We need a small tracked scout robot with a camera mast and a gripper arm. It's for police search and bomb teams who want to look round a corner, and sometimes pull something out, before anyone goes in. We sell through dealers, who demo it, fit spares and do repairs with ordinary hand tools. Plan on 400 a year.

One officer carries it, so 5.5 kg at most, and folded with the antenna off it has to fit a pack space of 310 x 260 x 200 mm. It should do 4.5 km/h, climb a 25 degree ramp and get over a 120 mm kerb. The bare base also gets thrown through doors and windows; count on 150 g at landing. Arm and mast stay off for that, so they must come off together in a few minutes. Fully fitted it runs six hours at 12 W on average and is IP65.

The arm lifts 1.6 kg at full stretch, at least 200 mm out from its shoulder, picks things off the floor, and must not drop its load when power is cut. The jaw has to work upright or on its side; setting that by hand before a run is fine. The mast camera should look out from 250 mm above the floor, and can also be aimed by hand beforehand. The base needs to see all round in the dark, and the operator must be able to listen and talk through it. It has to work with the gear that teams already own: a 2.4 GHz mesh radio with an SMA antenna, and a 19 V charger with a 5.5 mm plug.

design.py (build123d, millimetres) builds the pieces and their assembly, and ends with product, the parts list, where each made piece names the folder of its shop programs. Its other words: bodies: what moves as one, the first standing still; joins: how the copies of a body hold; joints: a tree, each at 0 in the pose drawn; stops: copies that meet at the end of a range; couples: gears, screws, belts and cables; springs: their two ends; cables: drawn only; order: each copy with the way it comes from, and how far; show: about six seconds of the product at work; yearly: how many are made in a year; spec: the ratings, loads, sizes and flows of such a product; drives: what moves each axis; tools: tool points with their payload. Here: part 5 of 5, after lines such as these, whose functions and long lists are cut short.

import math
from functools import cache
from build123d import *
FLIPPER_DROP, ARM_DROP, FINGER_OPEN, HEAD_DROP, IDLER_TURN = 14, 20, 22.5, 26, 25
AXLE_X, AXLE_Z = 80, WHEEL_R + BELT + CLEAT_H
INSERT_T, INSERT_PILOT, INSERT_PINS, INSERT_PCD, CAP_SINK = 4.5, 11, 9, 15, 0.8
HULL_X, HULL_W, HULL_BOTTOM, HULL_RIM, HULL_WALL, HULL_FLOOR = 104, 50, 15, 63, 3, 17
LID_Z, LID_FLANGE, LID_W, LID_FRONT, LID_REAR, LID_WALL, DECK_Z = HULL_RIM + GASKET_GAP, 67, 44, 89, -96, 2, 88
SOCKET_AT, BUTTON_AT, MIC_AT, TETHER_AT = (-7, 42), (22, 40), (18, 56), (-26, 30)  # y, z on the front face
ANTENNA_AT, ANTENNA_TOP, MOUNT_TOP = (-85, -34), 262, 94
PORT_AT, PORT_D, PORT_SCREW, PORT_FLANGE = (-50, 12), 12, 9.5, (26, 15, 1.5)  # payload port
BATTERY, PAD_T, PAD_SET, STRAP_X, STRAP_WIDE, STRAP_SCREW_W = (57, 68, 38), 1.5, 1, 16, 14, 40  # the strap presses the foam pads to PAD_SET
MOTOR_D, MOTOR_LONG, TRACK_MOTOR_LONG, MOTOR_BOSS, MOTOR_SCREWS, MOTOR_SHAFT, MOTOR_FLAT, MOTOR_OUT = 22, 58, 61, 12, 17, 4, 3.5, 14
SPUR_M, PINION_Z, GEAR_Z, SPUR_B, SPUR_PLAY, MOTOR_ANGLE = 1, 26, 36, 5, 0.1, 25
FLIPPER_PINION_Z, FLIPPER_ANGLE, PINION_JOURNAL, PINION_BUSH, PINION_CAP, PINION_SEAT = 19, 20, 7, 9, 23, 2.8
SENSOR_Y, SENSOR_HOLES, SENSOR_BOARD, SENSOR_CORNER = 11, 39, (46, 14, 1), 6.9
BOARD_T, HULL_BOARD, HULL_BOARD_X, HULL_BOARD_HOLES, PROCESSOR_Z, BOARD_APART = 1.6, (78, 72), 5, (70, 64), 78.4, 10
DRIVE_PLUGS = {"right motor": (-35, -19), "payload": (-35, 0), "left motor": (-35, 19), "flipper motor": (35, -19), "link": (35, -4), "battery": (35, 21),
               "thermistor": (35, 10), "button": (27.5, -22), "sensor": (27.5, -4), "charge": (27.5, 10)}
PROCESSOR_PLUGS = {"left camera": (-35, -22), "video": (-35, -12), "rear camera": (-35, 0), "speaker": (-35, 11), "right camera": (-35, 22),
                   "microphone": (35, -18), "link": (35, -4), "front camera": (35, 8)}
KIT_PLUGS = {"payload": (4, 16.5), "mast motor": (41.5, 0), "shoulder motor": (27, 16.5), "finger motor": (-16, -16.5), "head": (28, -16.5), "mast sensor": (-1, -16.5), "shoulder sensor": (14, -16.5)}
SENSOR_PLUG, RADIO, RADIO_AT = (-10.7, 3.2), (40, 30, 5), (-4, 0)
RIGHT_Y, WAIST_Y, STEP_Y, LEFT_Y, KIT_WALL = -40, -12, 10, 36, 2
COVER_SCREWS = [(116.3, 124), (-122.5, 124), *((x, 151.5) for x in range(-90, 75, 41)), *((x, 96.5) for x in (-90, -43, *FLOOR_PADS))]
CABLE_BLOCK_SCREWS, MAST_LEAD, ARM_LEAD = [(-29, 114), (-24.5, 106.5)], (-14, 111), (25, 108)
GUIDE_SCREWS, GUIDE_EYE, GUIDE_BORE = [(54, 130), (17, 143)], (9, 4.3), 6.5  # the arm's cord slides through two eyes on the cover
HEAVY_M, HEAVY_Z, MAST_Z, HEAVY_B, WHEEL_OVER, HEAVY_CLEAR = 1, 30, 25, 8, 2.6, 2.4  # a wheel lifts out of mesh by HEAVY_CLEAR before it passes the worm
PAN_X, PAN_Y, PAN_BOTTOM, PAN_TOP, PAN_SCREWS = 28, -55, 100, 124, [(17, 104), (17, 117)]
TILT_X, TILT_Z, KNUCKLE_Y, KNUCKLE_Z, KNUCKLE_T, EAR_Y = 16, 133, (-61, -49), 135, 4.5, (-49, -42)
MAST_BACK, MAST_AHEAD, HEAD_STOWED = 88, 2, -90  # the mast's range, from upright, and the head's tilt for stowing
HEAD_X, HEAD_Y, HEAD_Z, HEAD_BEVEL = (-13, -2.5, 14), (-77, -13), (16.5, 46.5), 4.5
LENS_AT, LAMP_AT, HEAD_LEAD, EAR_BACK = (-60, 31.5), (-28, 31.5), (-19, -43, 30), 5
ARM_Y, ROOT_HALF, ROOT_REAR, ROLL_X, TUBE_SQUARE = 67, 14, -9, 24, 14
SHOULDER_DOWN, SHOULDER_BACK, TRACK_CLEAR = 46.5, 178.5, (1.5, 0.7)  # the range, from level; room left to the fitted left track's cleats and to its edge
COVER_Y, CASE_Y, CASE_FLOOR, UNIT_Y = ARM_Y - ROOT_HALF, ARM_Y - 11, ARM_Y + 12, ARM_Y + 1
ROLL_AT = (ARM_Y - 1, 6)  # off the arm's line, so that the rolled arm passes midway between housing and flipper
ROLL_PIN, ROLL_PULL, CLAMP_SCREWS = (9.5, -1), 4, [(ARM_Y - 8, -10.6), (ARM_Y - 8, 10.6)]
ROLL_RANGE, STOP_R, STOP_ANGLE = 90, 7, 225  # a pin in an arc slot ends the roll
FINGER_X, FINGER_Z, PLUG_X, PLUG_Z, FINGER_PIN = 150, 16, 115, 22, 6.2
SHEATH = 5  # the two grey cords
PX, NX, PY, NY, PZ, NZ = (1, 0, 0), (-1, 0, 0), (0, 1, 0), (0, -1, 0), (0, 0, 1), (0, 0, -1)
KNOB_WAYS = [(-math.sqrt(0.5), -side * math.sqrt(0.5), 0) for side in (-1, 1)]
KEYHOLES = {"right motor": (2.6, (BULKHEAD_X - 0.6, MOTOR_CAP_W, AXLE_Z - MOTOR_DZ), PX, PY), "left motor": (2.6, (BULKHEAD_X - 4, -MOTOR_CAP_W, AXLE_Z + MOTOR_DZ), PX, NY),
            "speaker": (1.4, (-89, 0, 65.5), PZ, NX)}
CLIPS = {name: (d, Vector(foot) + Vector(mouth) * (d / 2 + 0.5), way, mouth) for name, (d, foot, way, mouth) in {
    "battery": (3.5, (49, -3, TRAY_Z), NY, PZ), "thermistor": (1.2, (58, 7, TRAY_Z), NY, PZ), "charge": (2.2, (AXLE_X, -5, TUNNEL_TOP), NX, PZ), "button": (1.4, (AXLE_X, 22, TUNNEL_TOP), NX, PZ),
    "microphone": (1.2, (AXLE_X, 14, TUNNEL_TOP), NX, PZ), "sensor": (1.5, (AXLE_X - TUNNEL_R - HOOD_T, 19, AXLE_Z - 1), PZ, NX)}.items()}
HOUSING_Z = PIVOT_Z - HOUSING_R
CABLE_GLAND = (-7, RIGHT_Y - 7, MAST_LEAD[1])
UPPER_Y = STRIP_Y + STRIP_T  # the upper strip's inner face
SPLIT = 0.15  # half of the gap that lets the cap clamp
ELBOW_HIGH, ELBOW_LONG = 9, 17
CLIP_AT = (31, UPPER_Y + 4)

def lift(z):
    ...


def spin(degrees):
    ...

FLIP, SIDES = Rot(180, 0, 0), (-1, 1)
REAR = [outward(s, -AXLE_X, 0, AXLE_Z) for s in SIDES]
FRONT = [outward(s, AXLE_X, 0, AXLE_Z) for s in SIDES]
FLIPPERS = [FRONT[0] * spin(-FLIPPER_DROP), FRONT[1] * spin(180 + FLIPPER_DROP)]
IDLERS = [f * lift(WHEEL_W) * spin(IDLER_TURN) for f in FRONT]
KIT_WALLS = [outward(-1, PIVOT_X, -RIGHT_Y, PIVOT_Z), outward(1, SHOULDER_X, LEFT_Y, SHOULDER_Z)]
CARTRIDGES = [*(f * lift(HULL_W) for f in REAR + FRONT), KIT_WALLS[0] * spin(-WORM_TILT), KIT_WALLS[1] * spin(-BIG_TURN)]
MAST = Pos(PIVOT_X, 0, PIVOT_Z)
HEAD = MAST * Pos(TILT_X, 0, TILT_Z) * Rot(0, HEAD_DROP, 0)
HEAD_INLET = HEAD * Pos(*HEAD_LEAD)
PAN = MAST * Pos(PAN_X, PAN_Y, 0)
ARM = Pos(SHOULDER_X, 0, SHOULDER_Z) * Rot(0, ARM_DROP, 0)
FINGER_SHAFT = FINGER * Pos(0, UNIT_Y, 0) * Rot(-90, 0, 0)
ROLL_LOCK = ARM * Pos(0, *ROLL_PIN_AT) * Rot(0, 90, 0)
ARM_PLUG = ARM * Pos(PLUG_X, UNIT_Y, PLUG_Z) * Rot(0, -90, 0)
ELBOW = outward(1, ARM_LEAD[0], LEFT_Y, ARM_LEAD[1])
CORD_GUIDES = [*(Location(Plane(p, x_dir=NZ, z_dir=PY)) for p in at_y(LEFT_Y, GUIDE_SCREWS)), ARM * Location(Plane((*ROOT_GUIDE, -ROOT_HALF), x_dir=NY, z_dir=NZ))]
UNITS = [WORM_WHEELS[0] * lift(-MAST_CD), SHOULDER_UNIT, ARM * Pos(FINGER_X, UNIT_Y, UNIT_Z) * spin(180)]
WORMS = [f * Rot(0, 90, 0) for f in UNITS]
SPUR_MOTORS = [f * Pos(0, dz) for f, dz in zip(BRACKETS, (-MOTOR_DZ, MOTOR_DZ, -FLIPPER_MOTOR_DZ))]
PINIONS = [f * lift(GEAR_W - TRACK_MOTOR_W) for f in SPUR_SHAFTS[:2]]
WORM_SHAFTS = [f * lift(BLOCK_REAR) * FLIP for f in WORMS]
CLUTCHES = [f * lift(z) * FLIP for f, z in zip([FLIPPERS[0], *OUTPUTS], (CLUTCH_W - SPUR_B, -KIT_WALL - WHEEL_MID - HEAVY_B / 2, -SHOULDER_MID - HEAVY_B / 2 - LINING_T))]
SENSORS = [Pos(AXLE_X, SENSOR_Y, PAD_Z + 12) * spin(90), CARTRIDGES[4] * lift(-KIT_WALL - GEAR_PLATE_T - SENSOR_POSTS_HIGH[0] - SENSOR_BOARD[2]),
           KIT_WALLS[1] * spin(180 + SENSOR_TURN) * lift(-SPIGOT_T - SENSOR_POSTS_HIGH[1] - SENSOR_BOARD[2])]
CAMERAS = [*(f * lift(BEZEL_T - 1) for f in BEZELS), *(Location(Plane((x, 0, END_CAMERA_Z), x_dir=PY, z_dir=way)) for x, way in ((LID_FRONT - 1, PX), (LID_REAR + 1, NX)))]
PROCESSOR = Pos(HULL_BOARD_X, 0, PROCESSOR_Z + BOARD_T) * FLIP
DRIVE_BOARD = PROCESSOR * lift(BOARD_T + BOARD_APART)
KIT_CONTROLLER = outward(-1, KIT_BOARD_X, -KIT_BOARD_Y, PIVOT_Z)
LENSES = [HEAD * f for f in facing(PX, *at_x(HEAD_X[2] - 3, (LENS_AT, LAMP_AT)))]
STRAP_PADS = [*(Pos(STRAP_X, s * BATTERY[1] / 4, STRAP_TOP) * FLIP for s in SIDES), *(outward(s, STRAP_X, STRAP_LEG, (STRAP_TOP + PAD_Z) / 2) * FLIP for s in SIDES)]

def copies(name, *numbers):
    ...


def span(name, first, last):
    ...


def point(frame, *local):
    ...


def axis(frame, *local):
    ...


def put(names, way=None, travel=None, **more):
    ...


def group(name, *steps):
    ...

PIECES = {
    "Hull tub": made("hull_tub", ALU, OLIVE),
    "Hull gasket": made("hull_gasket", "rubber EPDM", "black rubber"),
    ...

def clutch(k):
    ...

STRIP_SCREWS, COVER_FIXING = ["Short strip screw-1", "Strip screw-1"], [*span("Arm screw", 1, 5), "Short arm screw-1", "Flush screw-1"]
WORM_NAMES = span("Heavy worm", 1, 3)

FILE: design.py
BODIES = {
    "hull": ["Hull tub-1"],
    **{f"{side} sprocket": [f"Drive shaft-{k}", f"Drive gear-{k}", f"Spring pin-{k}", f"Wheel-{k}", f"Hub cap-{k}", f"Hub screw-{k}",
                            *copies("Needle rollers", 2 * k - 1, 2 * k), *copies("Thrust washer", 2 * k - 1, 2 * k)] for k, side in ((1, "right"), (2, "left"))},
    **{f"{side} idler": [f"Wheel-{k + 2}", f"Idler bush-{k}"] for k, side in ((1, "right"), (2, "left"))},
    **{f"{side} pinion": [f"Track motor shaft-{k}", f"Pinion-{k}", f"Pinion screw-{k}"] for k, side in ((1, "right"), (2, "left"))},
    "flippers": ["Flipper axle-1", "Clutch hub-1", "Clutch gear-1", *clutch(1), "Spring pin-3", "Axle sleeve-1", "Sleeve screw-1", "Ring magnet-1", *span("Flipper insert", 1, 2),
                 *span("Insert pin", 1, 2 * INSERT_PINS), *span("Flipper", 1, 2), *span("Hub cap", 3, 4), *span("Hub screw", 3, 4)],
    "flipper pinion": ["Flipper motor shaft-1", "Flipper pinion-1"],
    "mast": ["Mast shaft-1", "Worm wheel-1", *clutch(2), "Shaft magnet-1", *span("Inner ring", 1, 2), "Bearing spacer-1", "Hub ring-1", "Mast hub-1", "End washer-1", "End screw-1", "Lower strip-1", "Upper strip-1", "Mast disc-1", *span("Disc screw", 1, 3),
             "Knee bolt-1", "Knee washer-1", "Knee nut-1", *span("Knee screw", 1, 3), *STRIP_SCREWS, "Strip nut-1", "Pan block-1", "Cable clip-1", "Clip screw-1", "Pan screw-1"],
    "neck": ["Pan post-1", "Pan spring-1", "Post washer-1", "Post screw-1", "Tilt knuckle-1", "Knuckle screw-1"],
    "head": ["Head front-1", "Head rear-1", *span("Head screw", 1, 5), "Mast camera-1", "Mast lamp-1", "Lens window-1", "Window-5", "Grommet-2", "Tilt stud-1", "Tilt washer-1", "Tilt spring-1", "Thumb wheel-1"],
    "shoulder": ["Shoulder shaft-1", "Shoulder wheel-1", *span("Clutch lining", 1, 2), *clutch(3), "Shaft magnet-2", *span("Shoulder inner ring", 1, 2), "Shoulder spacer-1", "Shoulder tube-1",
                 "Tube ring-1", "Shoulder washer-1", "Tube screw-1", "Shoulder block-1", "Shoulder cap-1", *span("Clamp screw", 1, 2), "Roll spring-1", "Stop pin-1", "Cord guide-3", "Guide screw-3"],
    "roll pin": ["Roll pin-1", "Roll knob-1"],
    "arm": ["Arm case-1", "Roll screw-1", "Roll shim-1", "Arm cover-1", *COVER_FIXING, *span("Case screw", 1, 2), "Fixed finger-1", *span("Jaw screw", 1, 2), "Arm socket-1", "Arm plug-1",
            "Plug boot-1", *span("Finger bush", 1, 2), *span("Finger ring", 1, 2), "Worm block-3", "Nose bush-3", "Thrust bush-3", "Worm shim-3", "Joint motor-3", *span("Long motor screw", 5, 6)],
    "finger": ["Finger shaft-1", "Finger wheel-1", "Spring pin-4", "Finger yoke-1", "Yoke washer-1", "Yoke screw-1", "Yoke cheek-1", "Moving finger-1", *span("Finger screw", 1, 3)],
    **{f"{name} worm": [WORM_NAMES[k - 1], f"Joint motor shaft-{k}"] for k, name in enumerate(("mast", "shoulder", "finger"), 1)},
}

HOLDERS = [*span("Axle cartridge", 1, 4), "Kit cartridge-1", "Shoulder cartridge-1"]
SEALS = ["Drive seal-1", "Drive seal-2", "Axle seal-1", "Axle seal-2", "Shaft seal-1", "Shoulder seal-1"]
CAMERA_SEATS = ["Camera bezel-1", "Camera bezel-2", "Hull lid-1", "Hull lid-1"]
JOINS = [
    *([f"{name}-{k}", holder, how] for name, holder in zip(("Outer ring", "Shoulder outer ring"), HOLDERS[4:]) for k, how in ((1, "glue"), (2, "press"))),
    *([f"Needle cup-{k + 1}", HOLDERS[k // 2], "press"] for k in range(4)),
    *([f"Axle bush-{k}", HOLDERS[k + 1], "press"] for k in (1, 2)),
    *([bush, "Flipper bracket-1", "press"] for bush in ("Pinion bush-1", "Pinion cap-1")),
    *([f"Clutch lining-{k}", "Shoulder wheel-1", "glue"] for k in (1, 2)),
    *([pad, "Hull tub-1", "glue"] for pad in span("Stop pad", 1, 2)),
    *([pad, "Battery strap-1", "glue"] for pad in span("Strap pad", 1, 4)),
    *([seal, holder, "press"] for seal, holder in zip(SEALS, HOLDERS)),
    *([f"Spring pin-{k}", hub, "press"] for k, hub in enumerate(("Drive gear-1", "Drive gear-2", "Clutch hub-1", "Finger wheel-1"), 1)),
    *([f"Insert pin-{k + 1}", f"Flipper insert-{k // INSERT_PINS + 1}", "press"] for k in range(2 * INSERT_PINS)),
    *([f"{bush}-{k}", f"Worm block-{k}", "press"] for k in (1, 2, 3) for bush in ("Nose bush", "Thrust bush")),
    *([f"{part}-{k}", seat, "glue"] for k, seat in enumerate(CAMERA_SEATS, 1) for part in ("Hull camera", "Window")),
    *([part, "Head front-1", "glue"] for part in ("Mast camera-1", "Mast lamp-1", "Lens window-1", "Window-5")),
    ["Finger bush-1", "Arm case-1", "press"], ["Finger bush-2", "Arm cover-1", "press"], ["Stop pin-1", "Shoulder block-1", "press"],
    ["Grommet-1", "Housing-1", "press"], ["Grommet-2", "Head rear-1", "press"],
    ["Ring magnet-1", "Axle sleeve-1", "glue"], ["Shaft magnet-1", "Mast shaft-1", "glue"], ["Shaft magnet-2", "Shoulder shaft-1", "glue"],
    ["Microphone-1", "Hull tub-1", "glue"], ["Speaker-1", "Hull tub-1", "glue"], ["Radio module-1", "Processor board-1", "solder"],
    # Screwed faces that have no gasket are bonded with an anaerobic flange sealant, which seals them and can be cut for service
    *([*pair, "glue"] for pair in (("Arm cover-1", "Arm case-1"), ("Head rear-1", "Head front-1"), ("Cable block-1", "Housing-1"), ("Kit cartridge-1", "Housing-1"), ("Shoulder cartridge-1", "Housing cover-1"))),
]


def hinge(name, on, moves, frame, way=PY, **more):
    return {"name": name, "type": "hinge", "on": on, "moves": moves, "at": point(frame), "axis": list(way), **more}


ARM_WAY = axis(ARM, *PX)
JOINTS = [
    *(joint for k, side in enumerate(("right", "left")) for joint in (
        hinge(f"{side} track", "hull", f"{side} sprocket", REAR[k] * lift(HULL_W)),
        hinge(f"{side} idler", "hull", f"{side} idler", IDLERS[k]),
        hinge(f"{side} motor", "hull", f"{side} pinion", SPUR_MOTORS[k]))),
    hinge("flippers", "hull", "flippers", FRONT[0]),  # the blades turn all round, and lever the hull up as they pass the floor
    hinge("flipper motor", "hull", "flipper pinion", SPUR_MOTORS[2]),
    # With the head at a driving tilt the controller halts the mast 70 back, short of the antenna. To stow, the head is first tipped back: it then lies in the housing's waist, clear of the antenna
    hinge("mast", "hull", "mast", KIT_WALLS[0], range=[-MAST_BACK, MAST_AHEAD], after={"tilt": HEAD_STOWED}),
    hinge("pan", "mast", "neck", PAN * lift(PAN_TOP), PZ, range=[-38, 59], holds_by=["Pan spring-1", "Pan block-1"]),
    hinge("tilt", "neck", "head", HEAD * Pos(0, EAR_Y[0], 0), range=[-115, 17.5], holds_by=["Tilt washer-1", "Tilt knuckle-1"]),
    hinge("shoulder", "hull", "shoulder", KIT_WALLS[1], range=[-SHOULDER_BACK - ARM_DROP, SHOULDER_DOWN - ARM_DROP], after={"finger": FINGER_OPEN - 1}),  # it stows with its jaw shut
    {"name": "roll pin", "type": "slide", "on": "shoulder", "moves": "roll pin", "at": point(ROLL_LOCK), "axis": ARM_WAY, "range": [-ROLL_PULL, 0]},
    hinge("gripper roll", "shoulder", "arm", ARM * Pos(ROLL_X, *ROLL_AT), ARM_WAY, range=[0, ROLL_RANGE], after={"roll pin": -ROLL_PULL}, holds_by=["Roll pin-1", "Arm case-1"]),
    hinge("finger", "arm", "finger", FINGER_SHAFT, range=[FINGER_OPEN - 80, FINGER_OPEN - 1]),
    *(hinge(f"{name} motor", on, f"{name} worm", frame, axis(frame)) for name, on, frame in zip(("mast", "shoulder", "finger"), ("hull", "hull", "arm"), WORMS)),
]
SPUR_RATIO = GEAR_Z / PINION_Z
COUPLES = [
    *({"follows": f"{side} motor", "drive": f"{side} track", "ratio": -SPUR_RATIO, "between": [f"Pinion-{k}", f"Drive gear-{k}"]} for k, side in ((1, "right"), (2, "left"))),
    *({"follows": f"{side} idler", "drive": f"{side} track", "between": [f"Wheel-{k + 2}", f"Wheel-{k}"], "belt": f"Track-{k}"} for k, side in ((1, "right"), (2, "left"))),
    {"follows": "flipper motor", "drive": "flippers", "ratio": -GEAR_Z / FLIPPER_PINION_Z, "between": ["Flipper pinion-1", "Clutch gear-1"]},
    *({"follows": f"{name} motor", "drive": name, "ratio": -teeth, "between": [worm, wheel]}
      for worm, (name, wheel, teeth) in zip(WORM_NAMES, (("mast", "Worm wheel-1", MAST_Z), ("shoulder", "Shoulder wheel-1", HEAVY_Z), ("finger", "Finger wheel-1", HEAVY_Z)))),
]
# At the joint: the motor's rating times the ratio, times 0.96 for a spur pair, or 0.26 for a worm in its plain bushes.
# With their thrust collars the worms lock themselves down to a friction of 0.05.
# Peaks are those of the bridges' current limits; the mast's motor would give 4.9 N m, and its clutch sets both figures.
DRIVES = [
    *({"joint": f"{side} track", "by": [f"Track motor-{k}", f"Track motor shaft-{k}"], "rated": 0.58, "peak": 0.9, "speed": 2080} for k, side in ((1, "right"), (2, "left"))),
    {"joint": "flippers", "by": ["Flipper motor-1", "Flipper motor shaft-1"], "rated": 3, "peak": 4, "speed": 90},
    *({"joint": name, "by": [f"Joint motor-{k}", f"Joint motor shaft-{k}"], "rated": rated, "peak": peak, "speed": speed}
      for k, (name, rated, peak, speed) in enumerate((("mast", 2.8, 2.9, 28), ("shoulder", 5.7, 6.2, 24), ("finger", 5.7, 6.2, 24)), 1)),
]

# ---------------------------------------------------------------- order of assembly

# Ring nuts, set screws, the tilt stud and all screws on motors, cartridges, hoods or on turning or swinging pieces go in with thread locker. Screws, plugs and glands
# whose holes pass through a hull or kit wall go in with thread sealant. Gears, worms, clutches and plain bushes are greased.
OUT = (NY, PY)


def cartridge_steps(k):
    out, inward = axis(CARTRIDGES[k - 1]), axis(CARTRIDGES[k - 1], *NZ)
    if k <= 2:
        bearings = [put([f"Needle cup-{n}", f"Needle rollers-{n}"], way, 15) for n, way in ((2 * k - 1, inward), (2 * k, out))]
    elif k <= 4:
        bearings = [put(f"Axle bush-{k - 2}", inward, 22)]
    else:
        rings, spacer = (("Inner ring", "Outer ring"), "Bearing spacer-1") if k == 5 else (("Shoulder inner ring", "Shoulder outer ring"), "Shoulder spacer-1")
        bearings = [put([f"{name}-1" for name in rings], inward, 10), put(spacer, out, 25), put([f"{name}-2" for name in rings], out, 15)]
    return group(f"cartridge {k}", put(HOLDERS[k - 1]), put([*span("Cartridge ring", 1, 4), "Mast ring-1", "Shoulder ring-1"][k - 1], in_place="opened"), *bearings, put(SEALS[k - 1], out, 10))


def spur_motor_steps(k, bracket, motor, *pinion):
    return group(f"spur drive {k}", put(bracket), put(motor, axis(SPUR_MOTORS[k - 1], *NZ), 25), put(copies("Motor screw", 2 * k - 1, 2 * k), axis(SPUR_MOTORS[k - 1]), 20), *pinion)


def track_drive_steps(k, bracket):
    return spur_motor_steps(k, bracket, [f"Track motor-{k}", f"Track motor shaft-{k}"], put(f"Pinion-{k}", OUT[k - 1], 15), put(f"Pinion screw-{k}", axis(PINIONS[k - 1], *PX), 15))


def worm_unit_steps(k):
    frame = WORMS[k - 1]
    way = axis(frame)
    return group(f"worm unit {k}", put(f"Worm block-{k}"), put(f"Nose bush-{k}", way, 36), put(WORM_NAMES[k - 1], way, 36), put(f"Thrust bush-{k}", way, 12), put(f"Worm shim-{k}", way, 6),
                 put([f"Joint motor-{k}", f"Joint motor shaft-{k}"], way, 18), put(copies("Long motor screw", 2 * k - 1, 2 * k), axis(frame, *NZ), 40))


def clutch_steps(k, hub, gear, *more):
    way = axis(CLUTCHES[k - 1])
    return group(f"clutch {k}", put(hub), put(gear, way, 20), *(put(part, way, 14) for part in (*clutch(k), *more)))


MAST_DRIVE_STEPS = [  # its wheel meets the worm on the bench, and the hub then centres the shaft in the bearings
    group("gear plate", put("Gear plate-1"), worm_unit_steps(1), put("@worm unit 1", PY, 10), put(span("Unit screw", 1, 2), NY, 20),
          clutch_steps(2, "Mast shaft-1", "Worm wheel-1", "Shaft magnet-1"), put("@clutch 2", path=[axis(UNITS[0], 0, 0, HEAVY_CLEAR), [0, 50, 0]]), put("Hub ring-1", in_place="opened"),
          put(span("Long standoff", 1, 2), PY, 35)),
    cartridge_steps(5), put("@cartridge 5", NY, 20), put("@gear plate", PY, 90), put(span("Cartridge screw", 13, 15), NY, 18),
    put("Mast hub-1", NY, 30), put("End washer-1", NY, 6), put("End screw-1", NY, 12), put("Sensor board-2", PY, 45), put(span("Sensor screw", 3, 4), PY, 45)]
SHOULDER_DRIVE_STEPS = [  # a throated wheel meets its worm from the side, so the cartridge comes after it
    worm_unit_steps(2), put("@worm unit 2", NY, 10), put(span("Unit screw", 3, 4), PY, 20),
    group("lined wheel", put("Shoulder wheel-1"), put("Clutch lining-1", PY, 4), put("Clutch lining-2", NY, 4)), clutch_steps(3, "Shoulder shaft-1", "@lined wheel", "Shaft magnet-2"),
    put("@clutch 3", path=[axis(UNITS[1], 0, 0, HEAVY_CLEAR), [0, -60, 0]]), cartridge_steps(6), put("@cartridge 6", PY, 40), put(span("Flange screw", 1, 3), PY, 26),
    put(span("Shoulder standoff", 1, 2), NY, 35), put("Sensor board-3", NY, 10), put(span("Sensor screw", 5, 6), NY, 10)]
MAST_STEPS = group(
    "mast", put("Upper strip-1"), put("Lower strip-1", NY, 10), put("Knee bolt-1", PY, 15), put("Knee washer-1", NY, 10), put("Knee nut-1", NY, 10),
    put(span("Knee screw", 1, 3) + STRIP_SCREWS, NY, 12), put("Strip nut-1", PY, 10),
    group("head", put("Head front-1"), put(["Mast camera-1", "Mast lamp-1"], axis(HEAD, *NX), 20), put(["Lens window-1", "Window-5"], axis(HEAD, *PX), 8),
          put("Head rear-1", axis(HEAD, *NX), 10), put("Grommet-2", axis(HEAD, *NZ), 20), put(span("Head screw", 1, 5), axis(HEAD, *PX), 22), put("Tilt stud-1", NY, 12)),
    group("neck", put("Pan post-1"), put("Tilt knuckle-1", PZ, 15), put("Knuckle screw-1", PZ, 12), put("Pan spring-1", NZ, 25), put("Pan block-1", NZ, 25), put("Post washer-1", NZ, 10), put("Post screw-1", NZ, 14)),
    put("@neck", NY, 10), put("Cable clip-1", PY, 10), put(["Clip screw-1", "Pan screw-1"], PY, 12), put("@head", PY, 30),
    put("Tilt washer-1", NY, 12), put("Tilt spring-1", NY, 12), put("Thumb wheel-1", NY, 15))
ARM_STEPS = group(
    "arm", put("Arm case-1"), put("Finger bush-1", NY, 30), put("Arm socket-1", axis(ARM_PLUG), 12),
    group("finger wheel", put("Finger shaft-1"), put("Finger wheel-1", PY, 30), put("Spring pin-4", axis(FINGER_SHAFT, *PY), 20)), put("@finger wheel", NY, 36),
    worm_unit_steps(3), put("@worm unit 3", path=[axis(ARM, 0, 0, -HEAVY_CLEAR), [0, -30, 0]]), put(span("Case screw", 1, 2), PY, 12),
    group("arm cover", put("Arm cover-1"), put("Finger bush-2", PY, 6)), put("@arm cover", NY, 12), put(COVER_FIXING, NY, 12), put("Finger ring-1", PY, 8), put("Finger ring-2", NY, 8),
    put("Fixed finger-1", PY, 22), put(span("Jaw screw", 1, 2), PY, 28), put("Finger yoke-1", PY, 35), put("Yoke washer-1", PY, 6), put("Yoke screw-1", PY, 10),
    put("Moving finger-1", NY, 22), put("Yoke cheek-1", NY, 8), put(span("Finger screw", 1, 3), NY, 26), put(["Arm plug-1", "Plug boot-1"], axis(ARM_PLUG), 10),
    group("shoulder block", put("Shoulder block-1"), put("Stop pin-1", ARM_WAY, 6), put("Cord guide-3", axis(ARM, *NZ), 6), put("Guide screw-3", axis(ARM, *NZ), 10)),
    put("@shoulder block", axis(ARM, *NX), 10), group("roll screw", put("Roll screw-1"), put("Roll shim-1", ARM_WAY, 22)),
    put("@roll screw", axis(ARM, *NX), 38), put("Roll pin-1", axis(ARM, *NX), 32), put("Roll spring-1", axis(ARM, *NX), 38))
KIT_STEPS = group(
    "kit", put("Housing-1"), put("Cable block-1", NY, 10), put([*span("Block screw", 1, 2), "Grommet-1"], PY, 80), put("Cable gland-1", PX, 8), put("Vent plug-1", PZ, 10), put("Payload plug-1", NZ, 12),
    put(span("Port screw", 3, 4), NZ, 14), *MAST_DRIVE_STEPS,
    group("cover", put("Housing cover-1"), put("Elbow gland-1", PY, 8), put("Kit board-1", NY, 8), put(span("Board screw", 5, 8), NY, 10), *SHOULDER_DRIVE_STEPS,
          put(span("Cord guide", 1, 2), PY, 6), put(span("Guide screw", 1, 2), PY, 10)),
    put("Housing gasket-1", PY, 6), put("@cover", PY, 45), put(span("Cover screw", 1, len(COVER_SCREWS)), PY, 12), put("Deck plate-1", NZ, 20), put(span("Plate screw", 1, 4), NZ, 24),
    MAST_STEPS, put("@mast", NY, 30), put("Mast disc-1", NY, 8), put(span("Disc screw", 1, 3), NY, 12),
    put("Tube ring-1", in_place="opened"), put("Shoulder tube-1", PY, 22), put("Shoulder washer-1", PY, 30), put("Tube screw-1", PY, 36), ARM_STEPS, put("@arm", ARM_WAY, 32),
    put("Shoulder cap-1", axis(ARM, *NX), 22), put(span("Clamp screw", 1, 2), axis(ARM, *NX), 20), put("Roll knob-1", axis(ARM, *NX), 14))
LID_STEPS = group(
    "lid", put("Hull lid-1"), put("Hull camera-3", path=[[-4, 0, 0], [0, 0, -25]]), put("Hull camera-4", path=[[4, 0, 0], [0, 0, -25]]), put("Window-3", PX, 18), put("Window-4", NX, 12),
    put("Payload socket-1", PZ, 12), put(span("Port screw", 1, 2), PZ, 8), group("antenna mount", put("Antenna mount-1"), put("Antenna socket-1", PZ, 10)),
    put("Mount ring-1", PZ, 4), put("@antenna mount", PZ, 18), put(span("Mount screw", 1, 2), PZ, 18),  # the socket's pigtail is plugged to the radio before the drive board hides it
    group("processor", put("Processor board-1"), put("Radio module-1", NZ, 6)), put("@processor", NZ, 20), put(span("Board standoff", 1, 4), NZ, 22),
    put("Drive board-1", NZ, 8), put(span("Board screw", 1, 4), NZ, 10))
ORDER = [
    put("Hull tub-1"), put("Speaker-1", path=[[3, 0, 0], [0, 0, 30]]), put("Microphone-1", PX, 6), put("Vent plug-2", NX, 8),
    put(["Charge socket-1", "Socket cap-1"], PX, 16), put("Socket nut-1", path=[[-12, 0, 0], [0, 0, 30]]), put("Tether screw-1", PX, 8), put("Power button-1", PX, 14),
    track_drive_steps(1, "Low bracket-1"), put("@spur drive 1", PZ, 50), track_drive_steps(2, "High bracket-1"), put("@spur drive 2", PZ, 50),
    spur_motor_steps(3, "Flipper bracket-1", ["Flipper motor-1", "Flipper motor shaft-1"], *(put(part, NY, 15) for part in ("Pinion bush-1", "Flipper pinion-1", "Pinion cap-1"))),
    put("@spur drive 3", PZ, 50), put(span("Bracket screw", 1, 6), PZ, 60),
    put(span("Short standoff", 1, 2), PZ, 50), put("Sensor board-1", PZ, 35), put(span("Sensor screw", 1, 2), PZ, 35),
    *(step for k in (1, 2) for step in (
        group(f"side camera {k}", put(f"Camera bezel-{k}"), put(f"Hull camera-{k}", OUT[2 - k], 8), put(f"Window-{k}", OUT[k - 1], 5)),
        put(f"Bezel gasket-{k}", OUT[k - 1], 4), put(f"@side camera {k}", OUT[k - 1], 12), put(copies("Bezel screw", 2 * k - 1, 2 * k), OUT[k - 1], 10),
        cartridge_steps(k), put(f"@cartridge {k}", OUT[k - 1], 20), cartridge_steps(k + 2), put(f"@cartridge {k + 2}", OUT[k - 1], 20),
        group(f"guard {k}", put(f"Side guard-{k}"), put(f"Skid rail-{k}", OUT[k - 1], 4), put(copies("Rail screw", 2 * k - 1, 2 * k), OUT[2 - k], 10)), put(f"@guard {k}", OUT[k - 1], 8),
        *(put(span(name, 3 * k - 2, 3 * k) + span(name, 3 * k + 4, 3 * k + 6), OUT[k - 1], 16) for name in ("Guard sleeve", "Cartridge screw")),
        put(f"Drive gear-{k}", path=[axis(REAR[k - 1], 0, 0, -5.3), [-1.9, 0, 0], [0, 0, 50]]), put(f"Thrust washer-{2 * k - 1}", PZ, 35),
        group(f"drive shaft {k}", put(f"Drive shaft-{k}"), put(f"Thrust washer-{2 * k}", OUT[2 - k], 42)), put(f"@drive shaft {k}", OUT[k - 1], 42), put(f"Spring pin-{k}", PZ, 35))),
    clutch_steps(1, "Clutch hub-1", "Clutch gear-1"), put("@clutch 1", path=[[1.8, 0, 1.3], [0, 0, 40]]),
    group("sleeve", put("Axle sleeve-1"), put("Ring magnet-1", NY, 8)), put("@sleeve", PZ, 30),
    put("Flipper axle-1", NY, 160), put("Spring pin-3", axis(FLIPPERS[0], *PY), 35), put("Sleeve screw-1", axis(FLIPPERS[1], *NY), 25),
    put("Rear hood-1", PZ, 55), put("Front hood-1", PZ, 55), put(span("Hood screw", 1, 4), PZ, 55),
    put("Battery pad-1", PZ, 50), put("Stop pad-1", path=[[5, 0, 0], [0, 0, 45]]), put("Stop pad-2", path=[[-5, 0, 0], [0, 0, 45]]), put("Battery-1", PZ, 50),
    group("strap", put("Battery strap-1"), *(put(f"Strap pad-{k}", axis(f), 8) for k, f in enumerate(STRAP_PADS, 1))), put("@strap", PZ, 45), put(span("Strap screw", 1, 2), PZ, 50),
    put("Hull gasket-1", PZ, 15), LID_STEPS, put("@lid", PZ, 20), put(span("Lid screw", 1, 10), PZ, 32),
    *(step for k in (1, 2) for step in (
        put(f"Idler bush-{k}", OUT[k - 1], 42), put(copies("Wheel", k, k + 2), OUT[k - 1], 42), put(f"Hub cap-{k}", OUT[k - 1], 14), put(f"Hub screw-{k}", OUT[k - 1], 24),
        put(f"Track-{k}", in_place="opened"),  # stretched over both wheels from the side
        group(f"insert {k}", put(f"Flipper insert-{k}"), put(span("Insert pin", (k - 1) * INSERT_PINS + 1, k * INSERT_PINS), OUT[k - 1], 8)),
        put(f"@insert {k}", OUT[k - 1], 14), put(f"Flipper-{k}", OUT[k - 1], 12), put(f"Hub cap-{k + 2}", OUT[k - 1], 22), put(f"Hub screw-{k + 2}", OUT[k - 1], 30))),
    KIT_STEPS, put("@kit", PZ, 40), put(["Plate screw-5", "Deck screw-1"], PZ, 14),
    *(put(f"Deck knob-{k}", path=[list(Vector(way) * -10.3), [15, 0, 0], [25, 35 * way[1], 0]]) for k, way in enumerate(KNOB_WAYS, 1)),
    put(["Antenna sleeve-1", "Antenna whip-1"], PZ, 10),
]

# ---------------------------------------------------------------- cables

def at(frame, *local, way=None, body="hull"):
    """A station of a cable, given in a frame."""
    return [body, point(frame, *local), way and axis(frame, *way)]


def via(*points, frame=Location(), body="hull"):
    return [at(frame, *p, body=body) for p in points]

def cable(d, *stations, finish="black rubber"):
    """Where no way is given, the cable passes a station midway between its two chords."""
    spots = [Vector(s[1]) for s in stations]
    chords = [(b - a).normalized() for a, b in zip(spots, spots[1:])]
    ways = [(a + b).normalized() for a, b in zip(chords[:1] + chords, chords + chords[-1:])]
    return {"d": d, "finish": finish, "through": [[body, spot, given or [round(v, 3) for v in way]] for (body, spot, given), way in zip(stations, ways)]}


def into(board, plug, high):
    """The end of a cable in an upright plug."""
    return at(board, *plug, BOARD_T + high, way=NZ)


def beside(board, plug):
    """The end of a cable in a plug that faces the board's edge."""
    side = math.copysign(1, plug[0])
    return at(board, plug[0] + 2.5 * side, plug[1], BOARD_T + 2, way=(-side, 0, 0))


def motor_lead(frame, degrees, long=TRACK_MOTOR_LONG):
    """Where the leads leave the side of a motor's encoder cap."""
    return at(frame * spin(degrees), MOTOR_D / 2 - 1, 0, 3.5 - long, way=PX)


def sensor_lead(k):
    return at(SENSORS[k], SENSOR_PLUG[0], SENSOR_PLUG[1] + 2.5, SENSOR_BOARD[2] + 0.9, way=PY)


def held(name):
    """Where a lead lies in a hood's clip or keyhole."""
    _, spot, way, _ = {**CLIPS, **KEYHOLES}[name]
    return at(WORLD, *spot, way=way)


def through_guide(k, body="hull"):
    return at(CORD_GUIDES[k], GUIDE_EYE[0], 0, GUIDE_EYE[1], way=PY, body=body)


WORLD, XH, GH, XT30, NANO_FIT, GREY_CORD = Location(), 7, 4, 10, 8.7, "#4a4c54 rubber"
SLOT_Y = (RIGHT_Y + UPPER_Y) / 2  # the mast's cord lies midway between housing and strip
# Each lead from the tub to the lid, and from the housing to its cover, has a service loop: it is plugged and unplugged with lid or cover held 90 away.
# In the hull the loops begin at a clip or keyhole, and fold up outside the hoods, where nothing turns.
HULL_CABLES = [
    cable(3.5, at(WORLD, BATTERY[0] / 2, 29, 45, way=PX), *via((47, 18.5, 52)), held("battery"), *via((55.5, -29.5, 55.5), (60.5, -41.5, 36), (49, -36.5, 22.5), (36, -24.5, 29)),
          into(DRIVE_BOARD, DRIVE_PLUGS["battery"], XT30), finish="red plastic"),
    cable(1.2, at(WORLD, BATTERY[0] / 2, 20, 36, way=PX), *via((44.5, 20.5, 46), (52.5, 17, 51)), held("thermistor"), *via((59, -6, 54.5), (59.5, -29, 65), (46, -41, 55.5), (35.5, -26.5, 46)),
          into(DRIVE_BOARD, DRIVE_PLUGS["thermistor"], GH)),
    cable(2.2, at(WORLD, 94, SOCKET_AT[0], SOCKET_AT[1] + 5, way=PZ), held("charge"), *via((61.5, -14, 65), (48.5, -33, 66.5), (38.5, -40, 53.5), (31.5, -27.5, 43), (32, -14.5, 50)),
          into(DRIVE_BOARD, DRIVE_PLUGS["charge"], XH), finish="red plastic"),
    cable(1.4, at(WORLD, HULL_X - 10, *BUTTON_AT, way=(-0.28, 0, 0.96)), *via((89, 22, 55)), held("button"), *via((60.5, 27.5, 80), (50, 36, 79), (43, 40.5, 68), (41.5, 34.5, 46), (36.5, 24, 45.5)),
          into(DRIVE_BOARD, DRIVE_PLUGS["button"], GH)),
    cable(2.6, motor_lead(SPUR_MOTORS[2], 150, MOTOR_LONG), *via((26, 37.5, 51.5), (16, 40.5, 43.5), (21, 45, 27.5), (35.5, 37, 25)), into(DRIVE_BOARD, DRIVE_PLUGS["flipper motor"], XH)),
    cable(1.5, sensor_lead(0), *via((67, 4.5, 35), (67.5, 15.5, 36)), held("sensor"), *via((66, 22, 71.5), (64, -1.5, 83.5), (51.5, -13, 60.5), (38.5, -2, 52.5)), into(DRIVE_BOARD, DRIVE_PLUGS["sensor"], GH)),
    cable(2.6, motor_lead(SPUR_MOTORS[0], 0), held("right motor"), *via((10, 38, 28.5), (7.5, 40.5, 52), (-25, 40, 40.5), (-32.5, 30, 42.5)), into(DRIVE_BOARD, DRIVE_PLUGS["right motor"], NANO_FIT)),
    cable(2.6, motor_lead(SPUR_MOTORS[1], 180), held("left motor"), *via((-11, -37.5, 52), (-6.5, -40.5, 32.5), (-27, -38, 27), (-32.5, -24, 41.5)), into(DRIVE_BOARD, DRIVE_PLUGS["left motor"], NANO_FIT)),
    cable(2.6, at(WORLD, *PORT_AT, DECK_Z - 9, way=(0, -0.6, -0.8)), *via((-48.5, 5.5, 74.5), (-38.5, -10.5, 73), (-36, -19, 62.5), (-34, -17.5, 54.5), (-32, -10.5, 50.5), (-30.5, -3, 53)),
          into(DRIVE_BOARD, DRIVE_PLUGS["payload"], XH)),
    cable(1.2, at(WORLD, PORT_AT[0] - 3, PORT_AT[1], DECK_Z - 9, way=NZ), *via((-45.5, 11, 73)), beside(PROCESSOR, PROCESSOR_PLUGS["video"])),
    cable(1.8, at(DRIVE_BOARD, DRIVE_PLUGS["link"][0] + 2.5, DRIVE_PLUGS["link"][1], BOARD_T + 2, way=PX), *via((55, 4, 64), (59, 4, 70.5), (55, 4, 77)), beside(PROCESSOR, PROCESSOR_PLUGS["link"])),
    cable(1.2, at(WORLD, HULL_X - HULL_WALL, *MIC_AT, way=NX), held("microphone"), *via((63.5, -1.5, 65.5), (61.5, -25, 74.5), (73, -13.5, 84.5), (62, 10, 79.5)), beside(PROCESSOR, PROCESSOR_PLUGS["microphone"])),
    cable(1.4, at(WORLD, HULL_WALL + 4.5 - HULL_X, 0, AXLE_Z, way=PX), held("speaker"), *via((-79.5, 22.5, 74.5), (-71, 33.5, 82.5), (-60.5, 22, 78.5), (-69.5, 5.5, 75.5), (-63, -9, 79.5)),
          beside(PROCESSOR, PROCESSOR_PLUGS["speaker"])),
    *(cable(1.5, at(CAMERAS[k], 0, 0, -8.2, way=NZ), beside(PROCESSOR, PROCESSOR_PLUGS[name])) for k, name in ((2, "front camera"), (3, "rear camera"))),
    cable(1.5, at(CAMERAS[0], 0, 6.3, -7.6, way=PY), *via((-26, -41.5, 58.5), (-36.5, -39.5, 70), (-67.5, -37, 76), (-82.5, -20, 77), (-52, -21, 78)), beside(PROCESSOR, PROCESSOR_PLUGS["right camera"])),
    cable(1.5, at(CAMERAS[1], 0, 6.3, -7.6, way=PY), *via((-26, 41.5, 59), (-36.5, 39.5, 73.5), (-54, 39.5, 81), (-79.5, 31, 80), (-58, 19.5, 79.5)), beside(PROCESSOR, PROCESSOR_PLUGS["left camera"])),
    cable(1.2, at(WORLD, *ANTENNA_AT, MOUNT_TOP - 5.5, way=NZ), *via((-84.5, -33.5, 78), (-78, -29, 73.5), (-52, -19, 73.5), (-31, -14, 72)), at(PROCESSOR, RADIO_AT[0] - RADIO[0] / 2, 10, BOARD_T + 3.5, way=PX)),
]
KIT_CABLES = [
    cable(3, at(WORLD, *PORT_AT, HOUSING_Z + 8, way=PZ), *via((-57, 14, 116), (-83.5, 15.5, 125), (-88.5, -1.5, 137), (-67.5, -6.5, 143.5)), into(KIT_CONTROLLER, KIT_PLUGS["payload"], XH)),
    cable(2.6, at(WORM_SHAFTS[0], 0, 0, -MOTOR_LONG, way=NZ), *via((-17, -7.5, 127.5), (-47.5, 8, 123), (-51, -3.5, 143), (-26.5, -6, 140)), into(KIT_CONTROLLER, KIT_PLUGS["mast motor"], XH)),
    cable(2.6, at(WORM_SHAFTS[1], 0, 0, -MOTOR_LONG, way=NZ), *via((-11, 5.5, 138.5), (-24.5, 7.5, 140)), into(KIT_CONTROLLER, KIT_PLUGS["shoulder motor"], XH)),
    cable(1.5, sensor_lead(1), *via((40.5, -8, 147.5), (-1.5, -4.5, 135), (-60.5, -6, 130.5), (-62, 5.5, 112)), into(KIT_CONTROLLER, KIT_PLUGS["mast sensor"], GH)),
    cable(1.5, sensor_lead(2), *via((45, 0.5, 120.5), (31.5, 1.5, 117.5), (19.5, 3.5, 115.5)), into(KIT_CONTROLLER, KIT_PLUGS["shoulder sensor"], GH)),
    cable(1.6, at(WORLD, CABLE_GLAND[0] - 2, *CABLE_GLAND[1:], way=NX), *(at(WORLD, MAST_LEAD[0], y, MAST_LEAD[1], way=PY) for y in (RIGHT_Y - 2, RIGHT_Y + 4)),
          *via((-0.5, -12.5, 103), (26, -3, 110.5), (16.5, -3, 135), (-20.5, 0.5, 118.5)), into(KIT_CONTROLLER, KIT_PLUGS["head"], GH)),
    cable(SHEATH, at(WORLD, CABLE_GLAND[0] - 2, *CABLE_GLAND[1:], way=PX), at(WORLD, CABLE_GLAND[0] + 14, *CABLE_GLAND[1:], way=PX), at(WORLD, 50, SLOT_Y, 133, way=(0.8, 0, 0.6)),
          at(MAST, 38.5, SLOT_Y, 48, way=(0.2, 0, 0.98), body="mast"), at(MAST, 33, SLOT_Y, 82, body="mast"), *(at(MAST, *CLIP_AT, z, way=PZ, body="mast") for z in (97, 110)),
          *via((28.5, -40.5, 121), (8, -37.5, 147), frame=MAST, body="mast"), *(at(HEAD_INLET, 0, 0, z, way=PZ, body="head") for z in (-1, 4)), finish=GREY_CORD),
    *(cable(1.2, at(HEAD_INLET, 0, 0, 4, way=PZ, body="head"), *via((3.5, 0, 8.5), (10, s, 7), frame=HEAD_INLET, body="head"), at(HEAD, HEAD_X[1] - 3, y - 5 * s, z + 1, body="head"),
            at(lens, 0, 0, -deep, way=PZ, body="head")) for s, (y, z), lens, deep in zip(SIDES, (LENS_AT, LAMP_AT), LENSES, (10, 9))),
    cable(SHEATH, at(ARM_PLUG, 0, 0, 38, way=PZ, body="arm"), at(ARM, 54, 53.5, 21, body="arm"), at(ARM, 37, 47, -7, body="shoulder"),
          through_guide(2, "shoulder"), through_guide(0), through_guide(1),
          at(WORLD, -28, 41, 144, way=NX), at(WORLD, -46, 43, 126, way=NZ), at(WORLD, -28, 45, ARM_LEAD[1], way=PX),  # this loop pays out as the cord winds round the shoulder
          at(ELBOW, 6, 0, ELBOW_HIGH, way=NX), finish=GREY_CORD),
    cable(1.8, at(ELBOW, 6, 0, ELBOW_HIGH, way=NX), *(at(ELBOW, 0, 0, z, way=NZ) for z in (ELBOW_HIGH - 6, -5.5)), *via((0, 7, 107.5), (-16.5, 2, 107), (-32.5, 2, 107)), into(KIT_CONTROLLER, KIT_PLUGS["finger motor"], XH)),
    cable(1.6, at(ARM, PLUG_X + 9, UNIT_Y, PLUG_Z, way=(0.6, -0.48, -0.64), body="arm"), *via((127, 63, 14), (122, 59, 6), (109.5, 57.5, 3), (91, 59.5, 6), frame=ARM, body="arm"),
          at(ARM, 77, UNIT_Y - 7, 5.5, way=NX, body="arm")),
]

product = {
    "name": "Tracked scout robot with gripper arm and camera mast",
    "yearly": 400,
    "pieces": PIECES,
    "bodies": BODIES,
    "joins": JOINS,
    "joints": JOINTS,
    "couples": COUPLES,
    "drives": DRIVES,
    "stops": [{"joint": "roll pin", "at": 0, "between": ["Roll pin-1", "Shoulder block-1"]}, {"joint": "roll pin", "at": -ROLL_PULL, "between": ["Roll pin-1", "Shoulder cap-1"]},
              *({"joint": "gripper roll", "at": end, "between": ["Stop pin-1", "Arm case-1"]} for end in (0, ROLL_RANGE))],
    "springs": [{"copy": "Roll spring-1", "from": ["shoulder", point(ROLL_LOCK, 0, 0, -SPLIT)], "to": ["roll pin", point(ROLL_LOCK, 0, 0, 15)]}],
    "tools": [{"on": "Fixed finger-1", "at": point(ARM, 231, ARM_Y, -27), "payload_kg": 1.6}],
    # Rails: the battery gives 10.8 V through a 12 A fuse and the main switch on the drive board. A push on the power button shuts that switch and the controller
    #   holds it; a second push, or the controller's watchdog, lets it go and so cuts all drives. The charge socket takes 19 V, 1.5 A through a fuse and a diode to an
    #   LT3652 charger ahead of the switch: 2 A, then 12.5 V, ended by its timer, and stopped below 0 and above 40 C by a thermistor of its own in the pack.
    #   The payload port passes 10.8 V to the kit through a 5 A fuse, the processor's link through one of 1.5 A. Each large board steps down to its own 3.3 V, 2 A.
    # Drive board: track motors (3 A each, limited to 4.7 by a shunt) on two transistor bridges, flipper motor (1.1 A) on a DRV8871;
    #   a six-wire lead each, which also brings its encoder. The flipper's angle sensor, the battery's thermistors and the button have a lead each.
    # Processor board: four cameras with their lamps, microphone, speaker, payload video and the antenna's coax, a lead each.
    # Kit board: mast, shoulder and finger motors (1.3 A each) with their encoders on three DRV8871, the finger's through the arm's grey cord;
    #   two angle sensors; the head's camera (3.3 V) and lamp (10.8 V) through the mast's grey cord. The worms lock themselves: no brakes. No fans.
    "cables": HULL_CABLES + KIT_CABLES,
    "order": ORDER,
    "show": [
        {"move": {"right track": 360, "left track": 360, "finger": -40, "shoulder": -12}, "seconds": 1.5},
        {"move": {"shoulder": 0}, "seconds": 0.6},
        {"move": {"finger": 20}, "seconds": 0.9},
        {"move": {"shoulder": -115}, "seconds": 1.5},
        {"move": {"flippers": -70, "mast": -50, "right track": 0, "left track": 720}, "seconds": 1.3},
        {"move": {"flippers": 0, "mast": 0}, "seconds": 0.9},
        {"move": {"shoulder": 0, "finger": 0}, "seconds": 1.3},
    ],
    "spec": {"grams": 4100, "volts": 10.8, "watts": 12, "run_hours": 6, "ip": 65},  # watts on average; the kit is IP65, the base alone IP67
}
